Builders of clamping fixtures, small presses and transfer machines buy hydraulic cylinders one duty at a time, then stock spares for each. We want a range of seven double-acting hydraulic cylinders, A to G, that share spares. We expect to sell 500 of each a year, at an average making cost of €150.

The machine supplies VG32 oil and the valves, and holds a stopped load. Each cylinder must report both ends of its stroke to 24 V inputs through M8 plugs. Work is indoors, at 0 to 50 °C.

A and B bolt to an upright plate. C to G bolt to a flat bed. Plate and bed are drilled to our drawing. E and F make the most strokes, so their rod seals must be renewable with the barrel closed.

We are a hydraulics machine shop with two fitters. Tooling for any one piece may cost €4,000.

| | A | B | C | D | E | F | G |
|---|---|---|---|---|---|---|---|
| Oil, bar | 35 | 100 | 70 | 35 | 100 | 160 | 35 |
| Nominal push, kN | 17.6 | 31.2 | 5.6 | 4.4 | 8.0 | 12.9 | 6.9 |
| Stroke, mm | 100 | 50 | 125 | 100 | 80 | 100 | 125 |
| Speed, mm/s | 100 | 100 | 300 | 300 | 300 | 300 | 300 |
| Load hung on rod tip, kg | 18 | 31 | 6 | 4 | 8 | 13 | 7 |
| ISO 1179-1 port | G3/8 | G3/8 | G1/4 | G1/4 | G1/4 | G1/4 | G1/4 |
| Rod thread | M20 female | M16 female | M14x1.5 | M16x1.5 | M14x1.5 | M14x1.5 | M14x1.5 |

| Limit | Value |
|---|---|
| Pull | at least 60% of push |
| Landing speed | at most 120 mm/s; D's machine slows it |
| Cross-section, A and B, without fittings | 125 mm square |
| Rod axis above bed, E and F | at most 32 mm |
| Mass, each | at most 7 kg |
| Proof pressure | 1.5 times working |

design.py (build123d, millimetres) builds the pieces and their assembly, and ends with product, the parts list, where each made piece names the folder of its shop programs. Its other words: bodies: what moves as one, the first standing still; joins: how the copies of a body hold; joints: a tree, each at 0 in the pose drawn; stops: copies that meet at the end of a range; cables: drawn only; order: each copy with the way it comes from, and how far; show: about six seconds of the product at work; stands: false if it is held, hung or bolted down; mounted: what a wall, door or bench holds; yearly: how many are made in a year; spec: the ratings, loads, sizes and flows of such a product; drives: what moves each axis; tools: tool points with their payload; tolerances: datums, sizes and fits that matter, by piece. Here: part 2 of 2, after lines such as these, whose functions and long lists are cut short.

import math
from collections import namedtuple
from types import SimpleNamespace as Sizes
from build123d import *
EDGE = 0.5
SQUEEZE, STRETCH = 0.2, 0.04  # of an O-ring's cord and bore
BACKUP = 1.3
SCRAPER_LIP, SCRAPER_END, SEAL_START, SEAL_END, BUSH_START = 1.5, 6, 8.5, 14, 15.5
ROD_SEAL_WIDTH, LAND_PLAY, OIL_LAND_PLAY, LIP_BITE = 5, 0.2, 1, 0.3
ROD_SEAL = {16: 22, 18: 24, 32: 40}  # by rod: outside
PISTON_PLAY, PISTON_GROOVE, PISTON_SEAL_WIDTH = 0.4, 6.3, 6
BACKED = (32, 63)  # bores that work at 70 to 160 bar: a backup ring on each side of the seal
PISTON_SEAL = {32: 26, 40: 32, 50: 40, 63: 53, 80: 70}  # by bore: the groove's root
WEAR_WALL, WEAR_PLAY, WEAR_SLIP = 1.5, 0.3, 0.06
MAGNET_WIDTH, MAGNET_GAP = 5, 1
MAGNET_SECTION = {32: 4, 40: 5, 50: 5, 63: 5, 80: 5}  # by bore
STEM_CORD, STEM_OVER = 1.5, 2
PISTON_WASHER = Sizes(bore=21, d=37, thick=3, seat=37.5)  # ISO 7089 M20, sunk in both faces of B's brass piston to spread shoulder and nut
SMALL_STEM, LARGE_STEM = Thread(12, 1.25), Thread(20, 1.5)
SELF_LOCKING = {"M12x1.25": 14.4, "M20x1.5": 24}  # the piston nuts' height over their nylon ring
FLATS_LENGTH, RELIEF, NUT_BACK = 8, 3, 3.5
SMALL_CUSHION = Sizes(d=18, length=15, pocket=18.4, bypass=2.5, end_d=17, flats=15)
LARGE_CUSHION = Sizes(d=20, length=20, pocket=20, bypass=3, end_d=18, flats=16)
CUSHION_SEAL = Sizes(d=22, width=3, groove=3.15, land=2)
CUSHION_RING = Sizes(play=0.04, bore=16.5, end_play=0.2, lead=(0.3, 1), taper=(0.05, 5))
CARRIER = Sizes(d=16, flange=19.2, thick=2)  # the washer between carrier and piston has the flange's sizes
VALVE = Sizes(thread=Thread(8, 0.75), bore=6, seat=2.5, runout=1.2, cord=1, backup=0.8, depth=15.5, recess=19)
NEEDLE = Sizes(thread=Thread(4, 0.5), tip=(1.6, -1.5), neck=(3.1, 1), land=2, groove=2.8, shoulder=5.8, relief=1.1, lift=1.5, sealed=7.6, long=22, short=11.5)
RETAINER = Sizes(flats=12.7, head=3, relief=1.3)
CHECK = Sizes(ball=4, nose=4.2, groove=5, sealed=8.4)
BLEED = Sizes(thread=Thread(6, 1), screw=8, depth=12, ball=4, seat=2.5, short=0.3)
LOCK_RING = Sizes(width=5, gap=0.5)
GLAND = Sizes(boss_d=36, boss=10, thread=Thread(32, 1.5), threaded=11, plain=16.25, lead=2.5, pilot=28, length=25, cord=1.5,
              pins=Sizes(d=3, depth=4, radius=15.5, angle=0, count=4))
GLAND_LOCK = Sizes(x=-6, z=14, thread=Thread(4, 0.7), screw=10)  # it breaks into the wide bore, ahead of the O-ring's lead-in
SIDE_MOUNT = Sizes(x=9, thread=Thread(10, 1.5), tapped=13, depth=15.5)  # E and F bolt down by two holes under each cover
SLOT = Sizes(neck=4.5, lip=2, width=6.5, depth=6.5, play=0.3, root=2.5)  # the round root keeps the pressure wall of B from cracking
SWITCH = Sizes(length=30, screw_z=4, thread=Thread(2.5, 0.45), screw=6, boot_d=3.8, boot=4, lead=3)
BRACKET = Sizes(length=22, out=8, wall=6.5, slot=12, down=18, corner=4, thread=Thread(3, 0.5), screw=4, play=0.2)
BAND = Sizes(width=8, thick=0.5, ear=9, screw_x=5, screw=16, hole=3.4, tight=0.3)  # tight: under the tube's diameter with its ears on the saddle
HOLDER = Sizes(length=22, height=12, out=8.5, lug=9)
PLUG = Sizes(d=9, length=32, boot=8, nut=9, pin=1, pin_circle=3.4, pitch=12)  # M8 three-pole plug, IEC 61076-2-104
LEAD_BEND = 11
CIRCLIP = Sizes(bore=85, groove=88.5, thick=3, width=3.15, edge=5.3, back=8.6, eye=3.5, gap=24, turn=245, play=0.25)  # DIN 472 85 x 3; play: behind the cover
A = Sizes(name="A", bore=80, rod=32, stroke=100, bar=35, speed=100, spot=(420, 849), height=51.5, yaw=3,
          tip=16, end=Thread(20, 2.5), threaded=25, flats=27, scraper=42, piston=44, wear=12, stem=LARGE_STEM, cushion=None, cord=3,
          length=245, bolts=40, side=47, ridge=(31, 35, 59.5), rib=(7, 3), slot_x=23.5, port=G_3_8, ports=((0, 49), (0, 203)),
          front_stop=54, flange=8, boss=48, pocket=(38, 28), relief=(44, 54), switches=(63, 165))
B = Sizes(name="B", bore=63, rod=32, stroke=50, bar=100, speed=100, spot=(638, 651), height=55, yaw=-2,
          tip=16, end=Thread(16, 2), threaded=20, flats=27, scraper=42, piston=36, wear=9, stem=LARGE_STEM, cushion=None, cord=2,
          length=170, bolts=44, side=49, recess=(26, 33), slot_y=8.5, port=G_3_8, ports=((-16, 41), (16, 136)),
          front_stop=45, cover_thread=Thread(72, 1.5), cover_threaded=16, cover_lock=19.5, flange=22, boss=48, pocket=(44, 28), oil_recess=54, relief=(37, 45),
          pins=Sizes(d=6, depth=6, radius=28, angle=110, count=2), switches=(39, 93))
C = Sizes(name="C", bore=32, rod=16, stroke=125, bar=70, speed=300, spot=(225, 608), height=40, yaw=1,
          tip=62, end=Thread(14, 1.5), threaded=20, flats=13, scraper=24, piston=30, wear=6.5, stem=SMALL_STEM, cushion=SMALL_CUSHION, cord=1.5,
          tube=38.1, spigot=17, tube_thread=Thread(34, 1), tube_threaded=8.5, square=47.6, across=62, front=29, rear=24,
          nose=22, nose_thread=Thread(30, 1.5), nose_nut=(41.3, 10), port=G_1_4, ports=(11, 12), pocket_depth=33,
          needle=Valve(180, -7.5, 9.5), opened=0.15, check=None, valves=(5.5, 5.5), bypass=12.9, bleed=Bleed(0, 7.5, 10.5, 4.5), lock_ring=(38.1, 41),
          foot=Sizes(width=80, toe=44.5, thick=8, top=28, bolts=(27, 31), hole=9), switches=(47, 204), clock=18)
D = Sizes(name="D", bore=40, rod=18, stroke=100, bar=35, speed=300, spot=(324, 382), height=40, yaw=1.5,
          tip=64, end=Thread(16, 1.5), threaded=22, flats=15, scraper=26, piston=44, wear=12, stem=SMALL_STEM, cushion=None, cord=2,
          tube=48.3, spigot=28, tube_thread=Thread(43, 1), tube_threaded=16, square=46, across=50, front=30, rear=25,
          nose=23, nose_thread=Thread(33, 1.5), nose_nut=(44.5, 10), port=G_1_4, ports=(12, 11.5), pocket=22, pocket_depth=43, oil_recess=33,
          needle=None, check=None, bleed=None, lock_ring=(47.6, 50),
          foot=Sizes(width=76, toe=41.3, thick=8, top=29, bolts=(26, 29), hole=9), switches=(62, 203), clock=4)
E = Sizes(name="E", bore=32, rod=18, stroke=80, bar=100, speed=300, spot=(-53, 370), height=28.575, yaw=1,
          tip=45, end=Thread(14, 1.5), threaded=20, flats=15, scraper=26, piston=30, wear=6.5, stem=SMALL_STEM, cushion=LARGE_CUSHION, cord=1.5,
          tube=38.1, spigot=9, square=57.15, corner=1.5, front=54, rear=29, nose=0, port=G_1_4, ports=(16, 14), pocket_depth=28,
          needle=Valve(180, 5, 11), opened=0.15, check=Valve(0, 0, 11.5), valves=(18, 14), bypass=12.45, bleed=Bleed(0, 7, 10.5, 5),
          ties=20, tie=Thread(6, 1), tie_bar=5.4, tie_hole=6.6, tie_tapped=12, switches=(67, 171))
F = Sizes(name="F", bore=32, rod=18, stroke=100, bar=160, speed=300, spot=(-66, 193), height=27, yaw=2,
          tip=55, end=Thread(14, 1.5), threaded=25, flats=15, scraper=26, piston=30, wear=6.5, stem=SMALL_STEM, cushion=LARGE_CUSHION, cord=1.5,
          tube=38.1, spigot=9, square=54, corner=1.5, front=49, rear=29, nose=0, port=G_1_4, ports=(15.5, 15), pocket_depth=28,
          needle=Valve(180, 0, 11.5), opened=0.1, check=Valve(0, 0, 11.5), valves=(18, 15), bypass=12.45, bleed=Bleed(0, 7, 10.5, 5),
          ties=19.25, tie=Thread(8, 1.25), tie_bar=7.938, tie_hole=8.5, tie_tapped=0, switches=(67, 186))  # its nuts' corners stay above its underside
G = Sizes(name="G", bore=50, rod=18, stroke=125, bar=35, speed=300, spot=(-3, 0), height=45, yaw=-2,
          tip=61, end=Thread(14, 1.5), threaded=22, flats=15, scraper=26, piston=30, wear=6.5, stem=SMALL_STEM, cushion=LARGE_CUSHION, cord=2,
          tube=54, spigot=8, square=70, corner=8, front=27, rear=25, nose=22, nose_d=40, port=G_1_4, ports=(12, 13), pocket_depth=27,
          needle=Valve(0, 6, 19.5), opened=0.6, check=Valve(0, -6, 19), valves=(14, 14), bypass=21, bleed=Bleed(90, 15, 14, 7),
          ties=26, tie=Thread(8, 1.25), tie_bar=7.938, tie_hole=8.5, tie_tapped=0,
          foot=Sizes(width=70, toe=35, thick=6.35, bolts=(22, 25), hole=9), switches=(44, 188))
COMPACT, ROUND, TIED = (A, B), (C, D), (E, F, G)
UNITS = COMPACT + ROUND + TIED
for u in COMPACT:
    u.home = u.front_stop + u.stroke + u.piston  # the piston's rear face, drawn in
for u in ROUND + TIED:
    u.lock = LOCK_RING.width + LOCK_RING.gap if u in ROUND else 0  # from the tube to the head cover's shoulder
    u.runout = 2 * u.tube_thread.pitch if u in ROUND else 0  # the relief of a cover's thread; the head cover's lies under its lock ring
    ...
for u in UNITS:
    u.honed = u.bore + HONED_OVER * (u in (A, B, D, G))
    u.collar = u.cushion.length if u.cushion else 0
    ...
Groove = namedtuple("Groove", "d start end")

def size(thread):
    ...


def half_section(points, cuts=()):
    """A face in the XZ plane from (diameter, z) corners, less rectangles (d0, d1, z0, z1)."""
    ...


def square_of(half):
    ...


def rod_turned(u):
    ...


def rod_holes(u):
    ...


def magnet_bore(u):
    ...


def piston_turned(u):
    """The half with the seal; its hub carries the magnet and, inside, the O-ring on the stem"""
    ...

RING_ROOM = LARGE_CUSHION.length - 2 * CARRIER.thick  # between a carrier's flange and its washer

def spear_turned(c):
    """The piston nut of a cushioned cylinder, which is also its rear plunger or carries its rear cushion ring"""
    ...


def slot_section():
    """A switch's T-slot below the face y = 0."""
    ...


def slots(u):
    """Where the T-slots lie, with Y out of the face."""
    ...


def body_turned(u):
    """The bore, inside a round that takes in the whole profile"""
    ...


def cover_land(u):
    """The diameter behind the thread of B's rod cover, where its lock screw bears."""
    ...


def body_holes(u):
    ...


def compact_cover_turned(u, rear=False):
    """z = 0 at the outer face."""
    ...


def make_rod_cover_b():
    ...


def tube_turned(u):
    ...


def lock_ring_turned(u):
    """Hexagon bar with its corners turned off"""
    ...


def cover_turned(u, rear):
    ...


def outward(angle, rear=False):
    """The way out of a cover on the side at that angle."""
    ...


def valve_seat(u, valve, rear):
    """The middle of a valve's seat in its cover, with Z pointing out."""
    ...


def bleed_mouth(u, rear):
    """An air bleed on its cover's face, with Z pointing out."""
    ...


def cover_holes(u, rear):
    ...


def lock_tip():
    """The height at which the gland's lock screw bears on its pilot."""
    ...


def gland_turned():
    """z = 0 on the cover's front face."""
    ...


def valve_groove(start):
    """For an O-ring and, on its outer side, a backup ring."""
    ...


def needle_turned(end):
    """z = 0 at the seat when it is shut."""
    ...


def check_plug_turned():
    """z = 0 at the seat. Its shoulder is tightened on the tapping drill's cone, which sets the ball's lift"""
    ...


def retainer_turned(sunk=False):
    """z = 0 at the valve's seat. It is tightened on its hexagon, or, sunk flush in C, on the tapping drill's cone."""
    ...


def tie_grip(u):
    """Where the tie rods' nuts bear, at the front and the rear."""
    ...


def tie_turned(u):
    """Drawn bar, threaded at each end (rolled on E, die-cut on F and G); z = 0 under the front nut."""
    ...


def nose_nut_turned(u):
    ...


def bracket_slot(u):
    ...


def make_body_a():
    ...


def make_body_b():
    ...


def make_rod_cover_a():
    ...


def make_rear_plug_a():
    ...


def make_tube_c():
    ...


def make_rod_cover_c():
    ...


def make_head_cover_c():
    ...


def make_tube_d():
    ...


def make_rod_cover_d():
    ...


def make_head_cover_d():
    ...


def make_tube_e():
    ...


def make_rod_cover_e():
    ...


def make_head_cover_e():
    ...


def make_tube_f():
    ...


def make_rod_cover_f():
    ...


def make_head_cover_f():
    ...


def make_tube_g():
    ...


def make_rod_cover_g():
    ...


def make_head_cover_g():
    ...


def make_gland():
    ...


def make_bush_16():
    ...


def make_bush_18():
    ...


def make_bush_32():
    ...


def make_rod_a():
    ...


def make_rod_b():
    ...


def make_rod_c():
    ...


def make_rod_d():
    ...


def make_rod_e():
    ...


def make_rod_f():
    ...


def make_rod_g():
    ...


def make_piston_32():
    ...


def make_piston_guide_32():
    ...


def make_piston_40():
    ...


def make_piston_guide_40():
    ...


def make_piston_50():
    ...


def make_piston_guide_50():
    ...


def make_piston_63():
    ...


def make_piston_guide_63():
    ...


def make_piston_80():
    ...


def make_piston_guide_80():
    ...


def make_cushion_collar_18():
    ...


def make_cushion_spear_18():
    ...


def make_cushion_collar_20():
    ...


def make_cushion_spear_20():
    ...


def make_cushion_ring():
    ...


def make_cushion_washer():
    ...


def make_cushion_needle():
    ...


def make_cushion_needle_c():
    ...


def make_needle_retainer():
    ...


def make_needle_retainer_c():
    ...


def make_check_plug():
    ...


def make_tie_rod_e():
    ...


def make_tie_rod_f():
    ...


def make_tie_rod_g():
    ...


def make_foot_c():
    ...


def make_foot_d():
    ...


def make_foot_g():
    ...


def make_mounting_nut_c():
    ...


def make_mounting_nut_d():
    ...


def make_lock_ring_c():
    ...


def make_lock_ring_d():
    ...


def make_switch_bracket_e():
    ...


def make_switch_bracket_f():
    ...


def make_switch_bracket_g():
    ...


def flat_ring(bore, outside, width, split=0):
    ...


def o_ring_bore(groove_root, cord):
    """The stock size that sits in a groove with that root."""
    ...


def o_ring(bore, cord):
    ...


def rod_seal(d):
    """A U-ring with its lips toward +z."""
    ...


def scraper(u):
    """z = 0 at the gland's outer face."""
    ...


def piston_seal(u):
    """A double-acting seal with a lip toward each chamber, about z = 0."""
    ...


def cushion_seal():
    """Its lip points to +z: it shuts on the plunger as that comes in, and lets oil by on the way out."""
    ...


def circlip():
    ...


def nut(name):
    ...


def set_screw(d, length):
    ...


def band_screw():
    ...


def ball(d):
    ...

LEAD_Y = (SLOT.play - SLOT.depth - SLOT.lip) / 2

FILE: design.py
def switch():
    """It lies in a T-slot along +z, with its lead at the far end; its screw lifts it against the slot's lips."""
    low = SLOT.depth - SLOT.play
    with BuildPart() as piece:
        with BuildSketch() as profile:
            with Locations((0, -SLOT.lip)):
                Rectangle(SLOT.width - SLOT.play, low - SLOT.lip, align=(Align.CENTER, Align.MAX))
            fillet(profile.vertices().group_by(Axis.Y)[0], SLOT.root - SLOT.play)
            fillet(profile.vertices().group_by(Axis.Y)[-1], EDGE)
            Rectangle(SLOT.neck - SLOT.play, low, align=(Align.CENTER, Align.MAX))
        extrude(amount=SWITCH.length)
        with Locations((0, LEAD_Y, SWITCH.length)):
            Cylinder(SWITCH.boot_d / 2, SWITCH.boot, align=(Align.CENTER, Align.CENTER, Align.MIN))
        with Locations(Plane((0, 0, SWITCH.screw_z), z_dir=(0, 1, 0))):
            Hole(SWITCH.thread.d / 2)
        with Locations(Plane((0, 0, 2 * SWITCH.length / 3), z_dir=(0, 1, 0))):  # the indicator's window
            Hole(1, 0.3)
    return piece.part


def holder_slot(u):
    return Pos(-u.tube / 2 - HOLDER.out, 0, HOLDER.lug) * Rot(Z=90)


def band_screw_place(u):
    return Plane((-u.tube / 2 - BAND.screw_x, 0, BAND.width / 2), x_dir=(0, 0, 1), z_dir=(0, 1, 0)).location


def band(u):
    r, half = (u.tube - BAND.tight) / 2, HOLDER.height / 2
    with BuildPart() as piece:
        with BuildSketch():
            Circle(r + BAND.thick)
            Rectangle(u.tube / 2 + BAND.ear, 2 * (half + BAND.thick), align=(Align.MAX, Align.CENTER))
            Circle(r, mode=Mode.SUBTRACT)
            Rectangle(2 * r, 2 * half, align=(Align.MAX, Align.CENTER), mode=Mode.SUBTRACT)
        extrude(amount=BAND.width)
        with Locations(band_screw_place(u)):
            Hole(BAND.hole / 2)
    return piece.part


def holder(u):
    with BuildPart() as piece:
        with BuildSketch():
            Rectangle(u.tube / 2 + HOLDER.out, HOLDER.height, align=(Align.MAX, Align.CENTER))
            Circle(u.tube / 2, mode=Mode.SUBTRACT)
        extrude(amount=HOLDER.length)
        extrude(holder_slot(u) * slot_section(), amount=HOLDER.length, dir=(0, 0, 1), mode=Mode.SUBTRACT)
        with Locations(band_screw_place(u)):
            Hole(BAND.hole / 2)
    return piece.part


def plug():
    """The lead comes in at z = 0."""
    p = PLUG
    with BuildPart() as piece:
        revolve(half_section([(0, 0), (p.d / 2, 0), (p.d, p.boot), (p.d, p.length - p.nut), (8, p.length - p.nut), (8, p.length), (6, p.length),
                              (6, p.length - 6), (0, p.length - 6)]), Axis.Z)
        with BuildSketch(Plane.XY.offset(p.length - 6)):
            with PolarLocations(p.pin_circle / 2, 3, 0, 270):  # three pins on half a circle key it
                Circle(p.pin / 2)
        extrude(amount=5)
    return piece.part


# ---------------------------------------------------------------- where every piece goes

places, fitted = {}, {u.name: {} for u in UNITS}  # each piece's places; each cylinder's copies by their job
FLIP, FLIP_OVER = Rot(Y=180), Rot(X=180)
BOOT = Pos(0, LEAD_Y, SWITCH.length + SWITCH.boot)  # where a switch's lead leaves it


def fit(u, job, piece, *spots):
    for spot in spots:
        places.setdefault(piece, []).append(u.frame.location * spot)
        fitted[u.name].setdefault(job, []).append(f"{piece}-{len(places[piece])}")


def fit_ring(u, job, groove, cord, *spots, backup=0):
    """An O-ring in its groove, with a backup ring on the side away from the oil."""
    fit(u, job, f"O-ring {o_ring_bore(groove.d, cord):g}x{cord:g}", *[s * Pos(Z=(groove.start + backup + groove.end) / 2) for s in spots])
    if backup:
        fit(u, job + " backup", f"Backup ring {groove.d + 2 * cord * (1 - SQUEEZE):g}", *[s * Pos(Z=groove.start) for s in spots])


def fit_valve_ring(u, job, start, spots):
    """Here the oil is at the low end of the groove."""
    groove = valve_groove(start)
    fit_ring(u, job, groove, VALVE.cord, *[s * Pos(Z=groove.start + groove.end) * FLIP for s in spots], backup=VALVE.backup)


def fit_moving(u):
    front, guide, nut_face = u.home - u.piston, u.home - u.guide_half, u.home
    *_, bore, recess = piston_turned(u).inner
    groove = piston_turned(u).grooves[0]
    fit(u, "rod", f"Rod {u.name}", Pos(Z=u.shoulder))
    fit(u, "piston", f"Piston {u.bore}", Pos(Z=front))
    fit(u, "piston seal", f"Piston seal {u.bore}", Pos(Z=front + u.seal_z))
    if u.bore in BACKED:
        fit(u, "piston backup", f"Piston backup ring {u.bore}", Pos(Z=front + groove.start), Pos(Z=front + groove.end - BACKUP))
    fit_ring(u, "stem ring", Groove(u.stem.d, bore.end, recess.end), STEM_CORD, Pos(Z=front))
    fit(u, "magnet", f"Magnet {u.bore}", Pos(Z=front + u.seal_half))
    fit(u, "guide", f"Piston guide {u.bore}", Pos(Z=guide))
    fit(u, "wear ring", f"Wear ring {u.bore}", Pos(Z=guide + u.wear_z - (u.wear - WEAR_PLAY) / 2))
    if u is B:
        fit(u, "washer", "Piston washer", Pos(Z=front), Pos(Z=u.home - PISTON_WASHER.thick))
    if u.cushion:
        fit(u, "collar", f"Cushion collar {u.cushion.d}", Pos(Z=u.shoulder))
    if u.cushion is LARGE_CUSHION:
        nut_face += CARRIER.thick
        fit(u, "washer", "Cushion washer", Pos(Z=front - CARRIER.thick), Pos(Z=u.home))
        fit(u, "cushion ring", "Cushion ring", Pos(Z=u.shoulder + CARRIER.thick), Pos(Z=nut_face + RING_ROOM) * FLIP)
    fit(u, "piston nut", f"Cushion spear {u.cushion.d}" if u.cushion else f"Nut {size(u.stem)}", Pos(Z=nut_face))
    if u in (C, D, G):
        fit(u, "rod nut", f"Rod nut {size(u.end)}", Pos(Z=NUT_BACK - u.tip))


def fit_rod_seals(u, face):
    fit(u, "scraper", f"Scraper {u.rod}", Pos(Z=face))
    fit(u, "rod seal", f"Rod seal {u.rod}", Pos(Z=face + SEAL_START + u.backup))
    if u.backup:
        fit(u, "rod backup", f"Rod backup ring {u.rod}", Pos(Z=face + SEAL_START))
    if u is not B:
        fit(u, "bush", f"Bush {u.rod}", Pos(Z=face + BUSH_START + u.backup))


def fit_switches(u, spots, routes):
    """Two switches with their screws; each lead runs by its route, given in the cylinder's frame, to a plug on the bench."""
    fit(u, "switch", "Black switch" if u is B else "Switch", *spots)
    fit(u, "switch screw", "Switch screw", *[s * Pos(0, SWITCH.screw - SLOT.depth, SWITCH.screw_z) * Rot(X=-90) for s in spots])
    u.leads = []
    for spot, (route, heading) in zip(spots, routes):
        boot = spot * BOOT
        fit(u, "plug", "Plug", Plane(route[-1], z_dir=heading).location)
        u.leads.append(([boot.position, *map(Vector, route)], Plane(boot).z_dir, Vector(heading)))


def fit_compact(u):
    fit(u, "barrel", f"Body {u.name}", Pos())
    fit(u, "rod cover", f"Rod cover {u.name}", Pos(Z=u.ring_z))
    fit_rod_seals(u, u.ring_z)
    fit_ring(u, "cover ring", compact_cover_turned(u).grooves[0], u.cord, Pos(Z=u.ring_z), backup=u.backup)
    if u is A:
        rear = Pos(Z=u.length) * FLIP
        fit(u, "head cover", "Rear plug A", rear * Pos(Z=u.ring_z))
        fit_ring(u, "cover ring", compact_cover_turned(u, True).grooves[0], u.cord, rear * Pos(Z=u.ring_z))
        fit(u, "circlip", "Retaining ring", *[s * Pos(Z=CIRCLIP.edge) * Rot(Z=CIRCLIP.turn) for s in (Pos(), rear)])
    else:
        fit(u, "cover lock", "Lock screw", Pos(-cover_land(u) / 2 - GLAND_LOCK.screw, 0, u.cover_lock) * Rot(Y=-90))
    spots, routes, bench = [slot * Pos(Z=z) for slot, z in zip(slots(u), u.switches)], [], PLUG.d / 2 - u.height
    for k, spot in enumerate(spots):  # out of the slot's rear end and down behind the body
        x, y, _ = (spot * Pos(Y=LEAD_Y)).position
        mouth, end = Vector(x, y, u.length + 1), Vector(x + 70, bench, u.length + PLUG.pitch * (2 - k))
        way = Vector(35, bench - y).normalized()
        bend = [mouth + way * LEAD_BEND * (1 - math.cos(t)) + Vector(0, 0, LEAD_BEND * math.sin(t)) for t in (0, math.pi / 4, math.pi / 2)]
        routes.append(([mouth - Vector(0, 0, 15), *bend, end + Vector(-32, (y - bench) / 4), end], (1, 0, 0)))
    fit_switches(u, spots, routes)


def under_tube(u, boot, z):
    """A lead's way from its switch along the tube to z, and under the tube to the far side."""
    r, bench = u.tube / 2 + SWITCH.lead / 2 + 0.7, PLUG.d / 2 - u.height
    first, run = math.degrees(math.atan2(boot.Y, boot.X)) % 360, z - boot.Z
    bend = math.copysign(min(abs(run), 26), run)
    route = [(boot.X, boot.Y, z - bend)] * (abs(run) > 32)
    turns = [first + 25, *[t for t in range(210, 316 if u in TIED else 286, 25) if first + 45 < t]]
    radii = [(r + math.hypot(boot.X, boot.Y)) / 2] + [r] * len(turns)
    route += [(out * math.cos(math.radians(t)), out * math.sin(math.radians(t)), z - bend / 5 * (t == turns[0])) for out, t in zip(radii, turns)]
    if u in ROUND:
        return route + [(40, bench, z)], (1, 0, 0)
    back = -math.copysign(1, run)  # over the far tie rod, then back along the bench
    return route + [(u.ties + 8, 10 - u.ties, z), (u.ties + 21, (bench + 10 - u.ties) / 2, z + 8 * back), (u.ties + 24, bench, z + 26 * back)], (0, 0, back)


def fit_tubed(u):
    seats = (Pos(Z=u.front), Pos(Z=u.rear_seat) * FLIP)
    faces = (Pos(), Pos(Z=u.length) * FLIP)
    fit(u, "barrel", f"Tube {u.name}", seats[0])
    fit(u, "rod cover", f"Rod cover {u.name}", seats[0])
    fit(u, "head cover", f"Head cover {u.name}", seats[1])
    for k, seat in enumerate(seats):
        fit_ring(u, "cover ring", cover_turned(u, k).grooves[0], u.cord, seat, backup=u.backup)
    fit_rod_seals(u, -(u.nose or GLAND.boss))
    if not u.nose:
        fit(u, "gland", "Gland", Pos())
        fit_ring(u, "gland ring", gland_turned().grooves[0], GLAND.cord, Pos(), backup=BACKUP)
        fit(u, "gland lock", "Lock screw", Pos(GLAND_LOCK.x, lock_tip() + GLAND_LOCK.screw, GLAND_LOCK.z) * Rot(X=-90))
    if u.needle:
        spots, kind = [s * valve_seat(u, u.needle, k).location for k, s in enumerate(seats)], " C" * (u is C)
        opened = [s * Pos(Z=u.opened) for s in spots]
        fit(u, "retainer", "Needle retainer" + kind, *spots)
        fit(u, "needle", "Cushion needle" + kind, *opened)
        fit_valve_ring(u, "needle ring", NEEDLE.groove, opened)
        if u is C:  # its needles are sunk, and their fine thread and O-ring keep them set
            fit(u, "cushion seal", "Cushion seal", *[s * Pos(Z=z - CUSHION_SEAL.land - CUSHION_SEAL.groove) for s, z in zip(seats, u.spigots)])
        else:
            fit(u, "lock nut", "Lock nut", *[s * Pos(Z=VALVE.depth + RETAINER.head) for s in spots])
    if u.check:
        spots = [s * valve_seat(u, u.check, k).location for k, s in enumerate(seats)]
        fit(u, "check ball", "Check ball", *[s * Pos(Z=math.sqrt(CHECK.ball**2 - VALVE.seat**2) / 2) for s in spots])
        fit(u, "check plug", "Check plug", *spots)
        fit_valve_ring(u, "check ring", CHECK.groove, spots)
    if u.bleed:
        spots = [s * bleed_mouth(u, k).location * Pos(Z=math.sqrt(BLEED.ball**2 - BLEED.seat**2) / 2 - BLEED.depth) for k, s in enumerate(seats)]
        fit(u, "bleed ball", "Bleed ball", *spots)
        fit(u, "bleed screw", "Bleed screw", *[s * Pos(Z=BLEED.ball / 2 + BLEED.screw) for s in spots])
    if u in (C, D, G):
        fit(u, "foot", f"Foot {u.name}", *[s * FLIP for s in faces])
    clock = Rot(Z=u.clock if u in ROUND else 0)  # a band's switch hangs a little under the middle
    mounts = (clock * Pos(Z=u.switches[0]), clock * Pos(Z=u.switches[1]) * FLIP_OVER)
    if u in ROUND:
        fit(u, "lock ring", f"Lock ring {u.name}", seats[1] * Pos(Z=LOCK_RING.gap))
        fit(u, "nose nut", f"Mounting nut {u.name}", *[s * Pos(Z=-u.foot.thick - u.nose_nut[1]) for s in faces])
        fit(u, "band", f"Switch band {u.bore}", *mounts)
        fit(u, "holder", f"Switch holder {u.bore}", *mounts)
        screws = [clock * Pos(Z=z) * band_screw_place(u) for z in (u.switches[0], u.switches[1] - BAND.width)]
        fit(u, "band screw", "Band screw", *[s * Pos(Z=HOLDER.height / 2 + BAND.thick) for s in screws])
        fit(u, "band nut", "Nut M3", *[s * FLIP * Pos(Z=HOLDER.height / 2 + BAND.thick) for s in screws])
        spots = [m * holder_slot(u) for m in mounts]
    else:
        front, rear = tie_grip(u)
        fit(u, "tie rod", f"Tie rod {u.name}", *[Pos(x, y, front) for x, y in square_of(u.ties)])
        fit(u, "front nut", f"Nut {size(u.tie)}", *[Pos(x, y, front) * FLIP for x, y in square_of(u.ties)])
        if not u.tie_tapped:
            fit(u, "rear nut", f"Nut {size(u.tie)}", *[Pos(x, y, rear) for x, y in square_of(u.ties)])
        fit(u, "bracket", f"Switch bracket {u.name}", *mounts)
        fit(u, "bracket screw", "Bracket screw", *[m * Pos(-u.ties - u.tie_bar / 2 - BRACKET.screw, u.ties, BRACKET.length / 2) * Rot(Y=-90) for m in mounts])
        spots = [m * bracket_slot(u) for m in mounts]
    boots = [(s * BOOT).position for s in spots]
    fit_switches(u, spots, [under_tube(u, boot, (boots[0].Z + boots[1].Z + way * PLUG.pitch) / 2) for boot, way in zip(boots, (-1, 1))])


for u in UNITS:
    (fit_compact if u in COMPACT else fit_tubed)(u)
    fit_moving(u)


def copies(name, piece):
    return [place * piece for place in places[name]]


def backup_ring(bore, cord, width=BACKUP):
    return flat_ring(bore - 2 * cord * (1 - SQUEEZE), bore, width, 0.2)


def piston_backup_ring(u):
    return flat_ring(u.seal_root, u.bore, BACKUP, 0.2)


def rod_backup_ring(u):
    return flat_ring(u.rod, ROD_SEAL[u.rod], BACKUP, 0.2)


def magnet(u):
    return flat_ring(magnet_bore(u), u.bore - 2 * MAGNET_GAP, MAGNET_WIDTH)


def wear_ring(u):
    return flat_ring(u.bore - WEAR_SLIP - 2 * WEAR_WALL, u.bore - WEAR_SLIP, u.wear - WEAR_PLAY, 2)


if __name__ == "__main__":
    assembly = Compound(children=[
        *copies("Body A", make_body_a()),  # Body A
        *copies("Body B", make_body_b()),  # Body B
        *copies("Rod cover A", make_rod_cover_a()),  # Rod cover A
        *copies("Rear plug A", make_rear_plug_a()),  # Rear plug A
        *copies("Rod cover B", make_rod_cover_b()),  # Rod cover B
        *copies("Tube C", make_tube_c()),  # Tube C
        *copies("Rod cover C", make_rod_cover_c()),  # Rod cover C
        *copies("Head cover C", make_head_cover_c()),  # Head cover C
        *copies("Tube D", make_tube_d()),  # Tube D
        *copies("Rod cover D", make_rod_cover_d()),  # Rod cover D
        *copies("Head cover D", make_head_cover_d()),  # Head cover D
        *copies("Tube E", make_tube_e()),  # Tube E
        *copies("Rod cover E", make_rod_cover_e()),  # Rod cover E
        *copies("Head cover E", make_head_cover_e()),  # Head cover E
        *copies("Tube F", make_tube_f()),  # Tube F
        *copies("Rod cover F", make_rod_cover_f()),  # Rod cover F
        *copies("Head cover F", make_head_cover_f()),  # Head cover F
        *copies("Tube G", make_tube_g()),  # Tube G
        *copies("Rod cover G", make_rod_cover_g()),  # Rod cover G
        *copies("Head cover G", make_head_cover_g()),  # Head cover G
        *copies("Gland", make_gland()),  # Gland
        *copies("Bush 16", make_bush_16()),  # Bush 16
        *copies("Bush 18", make_bush_18()),  # Bush 18
        *copies("Bush 32", make_bush_32()),  # Bush 32
        *copies("Rod A", make_rod_a()),  # Rod A
        *copies("Rod B", make_rod_b()),  # Rod B
        *copies("Rod C", make_rod_c()),  # Rod C
        *copies("Rod D", make_rod_d()),  # Rod D
        *copies("Rod E", make_rod_e()),  # Rod E
        *copies("Rod F", make_rod_f()),  # Rod F
        *copies("Rod G", make_rod_g()),  # Rod G
        *copies("Piston 32", make_piston_32()),  # Piston 32
        *copies("Piston guide 32", make_piston_guide_32()),  # Piston guide 32
        *copies("Piston 40", make_piston_40()),  # Piston 40
        *copies("Piston guide 40", make_piston_guide_40()),  # Piston guide 40
        *copies("Piston 50", make_piston_50()),  # Piston 50
        *copies("Piston guide 50", make_piston_guide_50()),  # Piston guide 50
        *copies("Piston 63", make_piston_63()),  # Piston 63
        *copies("Piston guide 63", make_piston_guide_63()),  # Piston guide 63
        *copies("Piston 80", make_piston_80()),  # Piston 80
        *copies("Piston guide 80", make_piston_guide_80()),  # Piston guide 80
        *copies("Cushion collar 18", make_cushion_collar_18()),  # Cushion collar 18
        *copies("Cushion spear 18", make_cushion_spear_18()),  # Cushion spear 18
        *copies("Cushion collar 20", make_cushion_collar_20()),  # Cushion collar 20
        *copies("Cushion spear 20", make_cushion_spear_20()),  # Cushion spear 20
        *copies("Cushion ring", make_cushion_ring()),  # Cushion ring
        *copies("Cushion washer", make_cushion_washer()),  # Cushion washer
        *copies("Cushion needle", make_cushion_needle()),  # Cushion needle
        *copies("Cushion needle C", make_cushion_needle_c()),  # Cushion needle C
        *copies("Needle retainer", make_needle_retainer()),  # Needle retainer
        *copies("Needle retainer C", make_needle_retainer_c()),  # Needle retainer C
        *copies("Check plug", make_check_plug()),  # Check plug
        *copies("Tie rod E", make_tie_rod_e()),  # Tie rod E
        *copies("Tie rod F", make_tie_rod_f()),  # Tie rod F
        *copies("Tie rod G", make_tie_rod_g()),  # Tie rod G
        *copies("Foot C", make_foot_c()),  # Foot C
        *copies("Foot D", make_foot_d()),  # Foot D
        *copies("Foot G", make_foot_g()),  # Foot G
        *copies("Mounting nut C", make_mounting_nut_c()),  # Mounting nut C
        *copies("Mounting nut D", make_mounting_nut_d()),  # Mounting nut D
        *copies("Lock ring C", make_lock_ring_c()),  # Lock ring C
        *copies("Lock ring D", make_lock_ring_d()),  # Lock ring D
        *copies("Switch bracket E", make_switch_bracket_e()),  # Switch bracket E
        *copies("Switch bracket F", make_switch_bracket_f()),  # Switch bracket F
        *copies("Switch bracket G", make_switch_bracket_g()),  # Switch bracket G
        *copies("Piston seal 32", piston_seal(C)),  # Piston seal 32
        *copies("Wear ring 32", wear_ring(C)),  # Wear ring 32
        *copies("Magnet 32", magnet(C)),  # Magnet 32
        *copies("Piston seal 40", piston_seal(D)),  # Piston seal 40
        *copies("Wear ring 40", wear_ring(D)),  # Wear ring 40
        *copies("Magnet 40", magnet(D)),  # Magnet 40
        *copies("Piston seal 50", piston_seal(G)),  # Piston seal 50
        *copies("Wear ring 50", wear_ring(G)),  # Wear ring 50
        *copies("Magnet 50", magnet(G)),  # Magnet 50
        *copies("Piston seal 63", piston_seal(B)),  # Piston seal 63
        *copies("Wear ring 63", wear_ring(B)),  # Wear ring 63
        *copies("Magnet 63", magnet(B)),  # Magnet 63
        *copies("Piston seal 80", piston_seal(A)),  # Piston seal 80
        *copies("Wear ring 80", wear_ring(A)),  # Wear ring 80
        *copies("Magnet 80", magnet(A)),  # Magnet 80
        *copies("Scraper 16", scraper(C)),  # Scraper 16
        *copies("Rod seal 16", rod_seal(C.rod)),  # Rod seal 16
        *copies("Scraper 18", scraper(D)),  # Scraper 18
        *copies("Rod seal 18", rod_seal(D.rod)),  # Rod seal 18
        *copies("Scraper 32", scraper(A)),  # Scraper 32
        *copies("Rod seal 32", rod_seal(A.rod)),  # Rod seal 32
        *copies("O-ring 4.2x1", o_ring(4.2, 1)),  # O-ring 4.2x1
        *copies("O-ring 11.5x1.5", o_ring(11.5, 1.5)),  # O-ring 11.5x1.5
        *copies("O-ring 19.5x1.5", o_ring(19.5, 1.5)),  # O-ring 19.5x1.5
        *copies("O-ring 25.5x1.5", o_ring(25.5, 1.5)),  # O-ring 25.5x1.5
        *copies("O-ring 29.5x1.5", o_ring(29.5, 1.5)),  # O-ring 29.5x1.5
        *copies("O-ring 36.5x2", o_ring(36.5, 2)),  # O-ring 36.5x2
        *copies("O-ring 46.5x2", o_ring(46.5, 2)),  # O-ring 46.5x2
        *copies("O-ring 59.5x2", o_ring(59.5, 2)),  # O-ring 59.5x2
        *copies("O-ring 74.5x3", o_ring(74.5, 3)),  # O-ring 74.5x3
        *copies("Backup ring 6", backup_ring(VALVE.bore, VALVE.cord, VALVE.backup)),  # Backup ring 6
        *copies("Backup ring 28", backup_ring(GLAND.pilot, GLAND.cord)),  # Backup ring 28
        *copies("Backup ring 32", backup_ring(E.bore, E.cord)),  # Backup ring 32
        *copies("Backup ring 63", backup_ring(B.bore, B.cord)),  # Backup ring 63
        *copies("Piston backup ring 32", piston_backup_ring(C)),  # Piston backup ring 32
        *copies("Piston backup ring 63", piston_backup_ring(B)),  # Piston backup ring 63
        *copies("Rod backup ring 18", rod_backup_ring(E)),  # Rod backup ring 18
        *copies("Rod backup ring 32", rod_backup_ring(B)),  # Rod backup ring 32
        *copies("Piston washer", flat_ring(PISTON_WASHER.bore, PISTON_WASHER.d, PISTON_WASHER.thick)),  # Piston washer
        *copies("Cushion seal", cushion_seal()),  # Cushion seal
        *copies("Retaining ring", circlip()),  # Retaining ring
        *copies("Nut M20x1.5", nut("M20x1.5")),  # Nut M20x1.5
        *copies("Nut M3", nut("M3")),  # Nut M3
        *copies("Rod nut M14x1.5", nut("M14x1.5")),  # Rod nut M14x1.5
        *copies("Nut M12x1.25", nut("M12x1.25")),  # Nut M12x1.25
        *copies("Rod nut M16x1.5", nut("M16x1.5")),  # Rod nut M16x1.5
        *copies("Nut M6", nut("M6")),  # Nut M6
        *copies("Nut M8", nut("M8")),  # Nut M8
        *copies("Lock nut", nut(size(NEEDLE.thread))),  # Lock nut
        *copies("Check ball", ball(CHECK.ball)),  # Check ball
        *copies("Bleed ball", ball(BLEED.ball)),  # Bleed ball
        *copies("Bleed screw", set_screw(BLEED.thread.d, BLEED.screw)),  # Bleed screw
        *copies("Lock screw", set_screw(GLAND_LOCK.thread.d, GLAND_LOCK.screw)),  # Lock screw
        *copies("Bracket screw", set_screw(BRACKET.thread.d, BRACKET.screw)),  # Bracket screw
        *copies("Switch screw", set_screw(SWITCH.thread.d, SWITCH.screw)),  # Switch screw
        *copies("Switch", switch()),  # Switch
        *copies("Black switch", switch()),  # Black switch
        *copies("Plug", plug()),  # Plug
        *copies("Band screw", band_screw()),  # Band screw
        *copies("Switch band 32", band(C)),  # Switch band 32
        *copies("Switch holder 32", holder(C)),  # Switch holder 32
        *copies("Switch band 40", band(D)),  # Switch band 40
        *copies("Switch holder 40", holder(D)),  # Switch holder 40
    ])

# ---------------------------------------------------------------- the product

ALUMINIUM, EXTRUDED, STEEL, FREE_STEEL = "aluminium 6061-T6", "aluminium 6063-T6", "steel C45", "free-cutting steel 11SMnPb30"
MADE = {  # material, finish; the longest name that a piece begins with holds
    "Body": (ALUMINIUM, "aluminium"), "Rod cover A": (ALUMINIUM, "black anodised"), "Rear plug": (ALUMINIUM, "black anodised"),
    "Rod cover B": ("phosphor bronze", "#8e5a4a"), "Bush": ("phosphor bronze", "bronze"),
    "Tube": ("stainless steel 304", "stainless steel"), "Tube D": (ALUMINIUM, "aluminium"), "Tube G": (ALUMINIUM, "aluminium"),
    **{f"{end} cover {name}": look for end in ("Rod", "Head") for name, look in (
        ("C", (STEEL, "#5c3836 paint")), ("D", (ALUMINIUM, "black anodised")), ("E", (STEEL, "#414648 paint")),
        ("F", (STEEL, "#54534e paint")), ("G", (ALUMINIUM, "black anodised")))},
    "Gland": (STEEL, "blackened steel"), **{f"Rod {u.name}": (STEEL, "chrome") for u in UNITS},
    "Piston": (ALUMINIUM, "aluminium"), **{f"Piston {part}{u.bore}": ("brass C360", "brass") for part in ("", "guide ") for u in (B, C)},
    "Cushion collar": (STEEL, "steel"), "Cushion spear": (STEEL, "steel"), "Cushion washer": (STEEL, "steel"), "Cushion ring": ("phosphor bronze", "bronze"),
    **{name: (FREE_STEEL, "blackened steel") for name in ("Cushion needle", "Needle retainer", "Check plug")},
    "Tie rod": (STEEL, "blackened steel"), "Tie rod G": (STEEL, "zinc steel"),
    "Foot": ("mild steel S235", "#1c2022 paint"), "Foot C": ("mild steel S235", "#3c4446 paint"),
    "Mounting nut": (FREE_STEEL, "blackened steel"), "Lock ring": (FREE_STEEL, "zinc steel"), "Switch bracket": (EXTRUDED, "aluminium"),
}
NBR, BLACK = dict(material="rubber NBR", finish="black rubber"), dict(finish="blackened steel")
SPLIT_PTFE = dict(material="PTFE", finish="white plastic", flexible=True)


def listed(threads, male):
    return [dict(male=male, d=t.thread.d, pitch=t.thread.pitch, **{"from": [0, 0, t.start], "to": [0, 0, t.end]}) for t in threads]


def threads_of(turned, holes=()):
    """The threads that the machines are to cut in a piece."""
    tapped = [dict(male=False, d=h.thread.d, pitch=h.thread.pitch, **{"from": list(h.at), "to": list(Vector(h.at) + Vector(h.along) * h.tapped)}) for h in holes if h.thread]
    return listed(turned.male, True) + listed(turned.female, False) + tapped


THREADS = {
    **{f"Rod {u.name}": threads_of(rod_turned(u), rod_holes(u)) for u in UNITS},
    **{f"Body {u.name}": threads_of(body_turned(u), body_holes(u)) for u in COMPACT},
    **{f"{end} cover {u.name}": threads_of(cover_turned(u, rear), cover_holes(u, rear)) for u in ROUND + TIED for rear, end in enumerate(("Rod", "Head"))},
    **{f"Tube {u.name}": threads_of(tube_turned(u)) for u in ROUND},
    **{f"Mounting nut {u.name}": threads_of(nose_nut_turned(u)) for u in ROUND},
    **{f"Tie rod {u.name}": threads_of(tie_turned(u)) for u in TIED},
    **{f"Cushion spear {c.d}": threads_of(spear_turned(c)) for c in (SMALL_CUSHION, LARGE_CUSHION)},
    **{f"Lock ring {u.name}": threads_of(lock_ring_turned(u)) for u in ROUND},
    "Cushion needle": threads_of(needle_turned(NEEDLE.long)), "Cushion needle C": threads_of(needle_turned(NEEDLE.short)),
    "Needle retainer": threads_of(retainer_turned()), "Needle retainer C": threads_of(retainer_turned(sunk=True)),
    "Check plug": threads_of(check_plug_turned()), "Gland": threads_of(gland_turned()), "Rod cover B": threads_of(compact_cover_turned(B)),
}
REED_SWITCH = dict(bought="reed switch 24 V 40 mA with indicator, for a T-slot", material="PBT-GF30", grams=3,
                   threads=[dict(male=False, d=SWITCH.thread.d, pitch=SWITCH.thread.pitch, **{"from": [0, 0, SWITCH.screw_z], "to": [0, SLOT.play - SLOT.depth, SWITCH.screw_z]})])
BOUGHT = {
    **{f"Piston seal {u.bore}": dict(bought=f"double-acting piston lip seal {u.seal_root} x {u.bore} x {PISTON_SEAL_WIDTH} NBR", **NBR) for u in UNITS},
    **{f"Wear ring {u.bore}": dict(bought=f"split PTFE wear ring for a {u.bore} bore, {WEAR_WALL} thick", material="PTFE", finish="#7a6248 plastic", flexible=True) for u in UNITS},
    **{f"Magnet {u.bore}": dict(bought=f"bonded neodymium ring magnet {u.bore - 2 * MAGNET_GAP} x {magnet_bore(u)} x {MAGNET_WIDTH}", material="neodymium", finish="dark grey plastic",
                                grams=round(6e-3 * math.pi * (magnet_bore(u) + MAGNET_SECTION[u.bore]) * MAGNET_SECTION[u.bore] * MAGNET_WIDTH)) for u in UNITS},
    **{f"Scraper {u.rod}": dict(bought=f"rod scraper {u.rod} x {u.scraper} x {SCRAPER_END} NBR", **NBR) for u in UNITS},
    **{f"Rod seal {u.rod}": dict(bought=f"U-ring rod seal {u.rod} x {ROD_SEAL[u.rod]} x {ROD_SEAL_WIDTH} NBR", **NBR) for u in UNITS},
    **{name: dict(bought="ORING " + name.split()[-1], **NBR) for name in places if name.startswith("O-ring")},
    **{name: dict(bought=f"split PTFE backup ring for a {name.split()[-1]} bore", **SPLIT_PTFE) for name in places if name.startswith("Backup")},
    **{f"Piston backup ring {bore}": dict(bought=f"split PTFE backup ring {PISTON_SEAL[bore]} x {bore} x {BACKUP}", **SPLIT_PTFE) for bore in BACKED},
    **{f"Rod backup ring {u.rod}": dict(bought=f"split PTFE backup ring {u.rod} x {ROD_SEAL[u.rod]} x {BACKUP}", **SPLIT_PTFE) for u in UNITS if u.backup},
    **{f"Nut {name}": dict(bought=f"ISO4032 {name}", **BLACK) for name in ("M3", "M6", "M8")},
    **{f"Nut {name}": dict(bought=f"ISO10511 {name}", finish="zinc steel") for name in SELF_LOCKING},
    **{name: dict(bought="ISO4035 " + name.split()[-1], finish="zinc steel") for name in ("Rod nut M14x1.5", "Rod nut M16x1.5")},
    **{name: dict(bought=f"ISO4026 M{s.thread.d}x{s.screw}", finish="zinc steel")
       for name, s in (("Bleed screw", BLEED), ("Lock screw", GLAND_LOCK), ("Bracket screw", BRACKET), ("Switch screw", SWITCH))},
    **{f"Switch band {u.bore}": dict(bought=f"switch band clamp for a {u.tube:.0f} tube", material="stainless steel 304", finish="stainless steel", flexible=True) for u in ROUND},
    **{f"Switch holder {u.bore}": dict(bought=f"T-slot switch saddle for a {u.tube:.0f} tube", material="PA6-GF30", finish="black plastic") for u in ROUND},
    "Cushion seal": dict(bought=f"cushion lip seal {SMALL_CUSHION.d} x {CUSHION_SEAL.d} x {CUSHION_SEAL.width} NBR", **NBR),
    "Retaining ring": dict(bought=f"circlip DIN 472 {CIRCLIP.bore} x {CIRCLIP.thick}", material="spring steel", flexible=True, **BLACK),
    "Piston washer": dict(bought=f"ISO7089 M{LARGE_STEM.d}", finish="steel"),

    "Lock nut": dict(bought=f"ISO4035 {size(NEEDLE.thread)}", **BLACK), "Check ball": dict(bought=f"BALL {CHECK.ball}"), "Bleed ball": dict(bought=f"BALL {BLEED.ball}"),
    "Band screw": dict(bought=f"ISO7045 M3x{BAND.screw}", **BLACK),
    "Switch": dict(finish="#c4ccd2 plastic", **REED_SWITCH), "Black switch": dict(finish="#24262c plastic", **REED_SWITCH),
    "Plug": dict(bought="M8 three-pole sensor plug 60 V 3 A", material="PA6", finish="dark grey plastic", grams=5),
}


def made(name):
    material, finish = MADE[max((key for key in MADE if name.startswith(key)), key=len)]
    return dict(folder=name.lower().replace(" ", "_"), material=material, finish=finish, **({"threads": THREADS[name]} if THREADS.get(name) else {}))


def of(u, *jobs):
    return [copy for job in jobs for copy in fitted[u.name].get(job, [])]


def spot_of(u, *local):
    return list(u.frame.from_local_coords(local))


def way_of(u, local):
    return list(u.frame.from_local_coords(local) - u.frame.origin)


def steps(u):
    """The order in which one cylinder goes together."""
    front, rear, up = (0, 0, -1), (0, 0, 1), (0, 1, 0)
    near, above = (Vector(side).rotate(Axis.Z, u.clock if u in ROUND else 0) for side in ((-1, 0, 0), up))

    def put(job, side=None, travel=30, k=None):
        names = [job] if job.startswith("@") else of(u, job) if k is None else of(u, job)[k:k + 1]
        return [{"put": names, **({"from": way_of(u, side), "travel": travel} if side is not None else {})}] if names else []

    def group(name, *parts):
        return [{"group": f"{name} {u.name}", "steps": [step for part in parts for step in part]}]

    def valves(k, inner):
        order = []
        if u.needle:  # the needle is screwed into its retainer from inside, and the two go in as one
            out = outward(u.needle.angle)
            order += group(f"needle {k + 1}", put("needle", k=k), put("needle ring backup", -out, 15, k), put("needle ring", -out, 15, k), put("retainer", out, 25, k))
            order += put(f"@needle {k + 1} {u.name}", out, 25) + put("lock nut", out, 15, k)
        if u.check:
            out = outward(u.check.angle)
            order += group(f"check plug {k + 1}", put("check plug", k=k), put("check ring backup", -out, 15, k), put("check ring", -out, 15, k))
            order += put("check ball", out, 25, k) + put(f"@check plug {k + 1} {u.name}", out, 25)
        if u.bleed:
            order += put("bleed ball", outward(u.bleed.angle), 20, k) + put("bleed screw", outward(u.bleed.angle), 20, k)
        return order + put("cushion seal", inner, 15, k)

    def cover_rings(k, inner):
        return put("cover ring backup", inner, 25, k) + put("cover ring", inner, 25, k)

    over = u.length + 60
    rod_seals = put("rod backup", rear, 80) + put("rod seal", rear, 80) + put("bush", rear, 80) + put("scraper", front, 15)
    order = group("piston", put("piston"), put("piston seal", front, 20), put("piston backup", front, 20, 0), put("piston backup", rear, 25, 1))
    order += group("guide", put("guide"), put("wear ring", rear, 25))
    piston_nut = put("piston nut", rear, 30)
    if of(u, "cushion ring"):
        order += group("spear", put("piston nut"), put("cushion ring", front, 25, 1))
        piston_nut = put(f"@spear {u.name}", rear, 30)
    order += group("rod", put("rod"), put("collar", rear, 80), put("cushion ring", rear, 80, 0), put("washer", rear, 80, 0), put(f"@piston {u.name}", rear, 80),
                   put("stem ring", rear, 60), put("magnet", rear, 60), put(f"@guide {u.name}", rear, 60), put("washer", rear, 40, 1), piston_nut)
    if u in COMPACT:
        order += group("rod cover", put("rod cover"), rod_seals, cover_rings(0, rear))
        order += group("rear plug", put("head cover"), cover_rings(1, front)) if u is A else []
        main = put("barrel") + (put(f"@rear plug {u.name}", rear, 60) + put("circlip", rear, 15, 1) if u is A else [])
        main += put(f"@rod {u.name}", front, over) + put(f"@rod cover {u.name}", front, 90) + put("circlip", front, 30, 0) + put("cover lock", near, 25)
    else:
        gland = group("gland", put("gland"), rod_seals, put("gland ring backup", rear, 15), put("gland ring", rear, 15)) + put(f"@gland {u.name}", front, 40)
        order += group("rod cover", put("rod cover"), rod_seals if u.nose else gland + put("gland lock", up, 25), cover_rings(0, rear), valves(0, rear))
        order += group("head cover", put("head cover"), put("lock ring", front, 40), cover_rings(1, front), valves(1, front))
        main = put("barrel") + put(f"@rod {u.name}", front, over) + put(f"@head cover {u.name}", rear, 60)
        if u in TIED:
            centred = (u.tie.d + BRACKET.play - u.tie_bar) / 2
            for k, near_rod in enumerate((0, 3)):  # each bracket is slipped over its tie rod's thread before the rod goes in
                slip_on = [{"put": [of(u, "bracket")[k]], "path": [way_of(u, (centred, 0, 0)), way_of(u, (0, 0, -over))]}]
                order += group(f"near tie rod {k + 1}", put("tie rod", k=near_rod), slip_on)
                main += put(f"@near tie rod {k + 1} {u.name}", front, over) + put("tie rod", front, over, k + 1)
        main += put(f"@rod cover {u.name}", front, 140) + put("foot", front, 80, 0) + put("foot", rear, 40, 1)
        main += put("nose nut", front, 80, 0) + put("nose nut", rear, 30, 1) + put("front nut", front, 20) + put("rear nut", rear, 20) + put("bracket screw", near, 15)
        main += put("band", -near, 70) + put("holder", near, 20) + put("band screw", above, 25) + put("band nut", -above, 10) + put("rod nut", front, 20)
    for k in (0, 1):
        main += put("switch", rear if u in COMPACT or k == 0 else front, u.length if u in COMPACT else 30, k)
    main += put("switch screw", up if u is A else near, 15)
    return order + group("cylinder", main) + put(f"@cylinder {u.name}", up, 150) + put("plug", up, 150)


def lead(u, points, first, last):
    ways = [first, *[(b - a).normalized() for a, b in zip(points, points[2:])], last]
    return dict(d=SWITCH.lead, finish="black rubber" if u is B else "#9aa4aa rubber", through=[["bench", spot_of(u, *p), way_of(u, tuple(w))] for p, w in zip(points, ways)])


def flows(u):
    """Oil from each port to its chamber, with the piston at mid stroke."""
    if u in COMPACT:
        mouths = [(x, (u.ridge[2] if u is A else u.height) - 3, z) for x, z in u.ports]
    else:
        mouths = [(0, u.square / 2 - 3, z) for z in (u.front - u.ports[0], u.rear_seat + u.ports[1])]
    chambers = (u.home - u.piston - 0.75 * u.stroke, u.home - u.stroke / 4)
    return [{"of": "oil", "bar": u.bar, "in": spot_of(u, *mouth), "out": spot_of(u, 0, (u.bore + u.rod) / 4, z), "open": {f"stroke {u.name}": u.stroke / 2}, "bore": 2}
            for mouth, z in zip(mouths, chambers)]


MOVING = ("rod", "piston", "piston seal", "piston backup", "stem ring", "magnet", "guide", "wear ring", "washer", "collar", "cushion ring", "piston nut", "rod nut")

product = {
    "name": "Range of seven double-acting hydraulic cylinders",
    "yearly": 500,  # of each of these bores, strokes and mountings
    "pieces": {name: BOUGHT.get(name) or made(name) for name in places},
    "bodies": {"bench": of(A, "barrel"), **{f"rod {u.name}": of(u, *MOVING) for u in UNITS}},
    # Tie-rod nuts are tightened to 4 (E), 8 (F) and 6 N m (G), over 1.5 times their share of the thrust.
    # Piston nuts are tightened beyond the pull, settled and cold too: 25 (C, D, E, G), 35 (F), 120 (A) and 160 N m (B).
    # Lock rings take 40 N m, glands 25, the rod cover of B 100, needle retainers 3.
    # The fine threads of covers, tubes, glands, valves, lock rings and mounting nuts are shorter than their diameter, and carry under 40 MPa of shear.
    # Each is tightened on a shoulder or against its lock ring; spears, retainers, F's gland and B's rod cover also take thread locker.
    # A lock screw bears on each gland and on B's rod cover
    "joins": [[bush, of(u, "gland", "rod cover")[0], "press"] for u in UNITS for bush in of(u, "bush")]
             + [[strap, of(u, "barrel")[0], "clamp"] for u in ROUND for strap in of(u, "band")],
    "joints": [{"name": f"stroke {u.name}", "type": "slide", "on": "bench", "moves": f"rod {u.name}", "at": spot_of(u, 0, 0, 0),
                "axis": way_of(u, (0, 0, -1)), "range": [0, u.stroke]} for u in UNITS],
    "stops": [{"joint": f"stroke {u.name}", "at": at, "between": pair} for u in UNITS
              for at, pair in ((0, [*of(u, "guide"), of(u, "head cover", "barrel")[0]]), (u.stroke, of(u, "piston", "rod cover")))],
    # The valve of the machine that a cylinder serves holds its load. A rating is the push, working pressure times the bore's area;
    # the pull is 68 to 87% of it
    "drives": [{"joint": f"stroke {u.name}", "by": of(u, "barrel", "piston"), "rated": round(u.push), "peak": round(u.push), "speed": u.speed} for u in UNITS],
    # What may hang on a rod's end unguided: a hundredth of its thrust.
    "tools": [{"on": of(u, "rod")[0], "at": spot_of(u, 0, 0, -u.tip), "payload_kg": round(u.push / 1000)} for u in UNITS],
    # Power: VG32 oil from the machine's pump and directional valve, at the two top ports of each cylinder; its stop circuit centres that valve.
    # 24 V, 5 to 40 mA, from the machine's inputs: two reed switches a cylinder (rod out, rod in), each on its own two-core lead with an M8 plug.
    "cables": [lead(u, *route) for u in UNITS for route in u.leads],
    "order": [step for u in UNITS for step in steps(u)],
    "show": [{"move": {f"stroke {u.name}": u.stroke for u in COMPACT}, "seconds": 1.6},
             {"move": {f"stroke {u.name}": u.stroke for u in ROUND}, "seconds": 1},
             {"move": {f"stroke {u.name}": u.stroke for u in TIED}, "seconds": 1},
             {"move": {f"stroke {u.name}": 0 for u in UNITS}, "seconds": 2.4}],
    # Cushion rings and their pockets are held close, so that little oil passes between them
    "tolerances": {"Cushion ring": {"features": [{"at": [(LARGE_CUSHION.d - CUSHION_RING.play) / 2, 0, RING_ROOM / 2], "size": "js7"}]},
                   **{f"{end} cover {u.name}": {"features": [{"at": [0, 0, u.spigot / 2], "size": "H7"}]} for u in TIED for end in ("Rod", "Head")}},
    "stands": False,
    # A and B bolt through their bodies, and E and F by four M10 into their covers, which hold the thrust by friction; the bolts belong to the machine.
    "mounted": [copy for u in UNITS for copy in of(u, "foot") or of(u, *(["barrel"] if u in COMPACT else ["rod cover", "head cover"]))],
    "spec": {
        "grams": 25500,
        "volts": 24,
        "mates": [[copy, u.port.name] for u in UNITS for copy in of(u, *(["barrel"] if u in COMPACT else ["rod cover", "head cover"]))]
                 + [[of(u, "rod")[0], size(u.end)] for u in UNITS]
                 + [[copy, size(SIDE_MOUNT.thread)] for u in (E, F) for copy in of(u, "rod cover", "head cover")],
        "loads": [{"in": of(u, "barrel")[0], "bar": u.bar} for u in UNITS] + [{"joint": f"stroke {u.name}", "newtons": round(u.push)} for u in UNITS],
        "flows": [flow for u in UNITS for flow in flows(u)],
    },
}
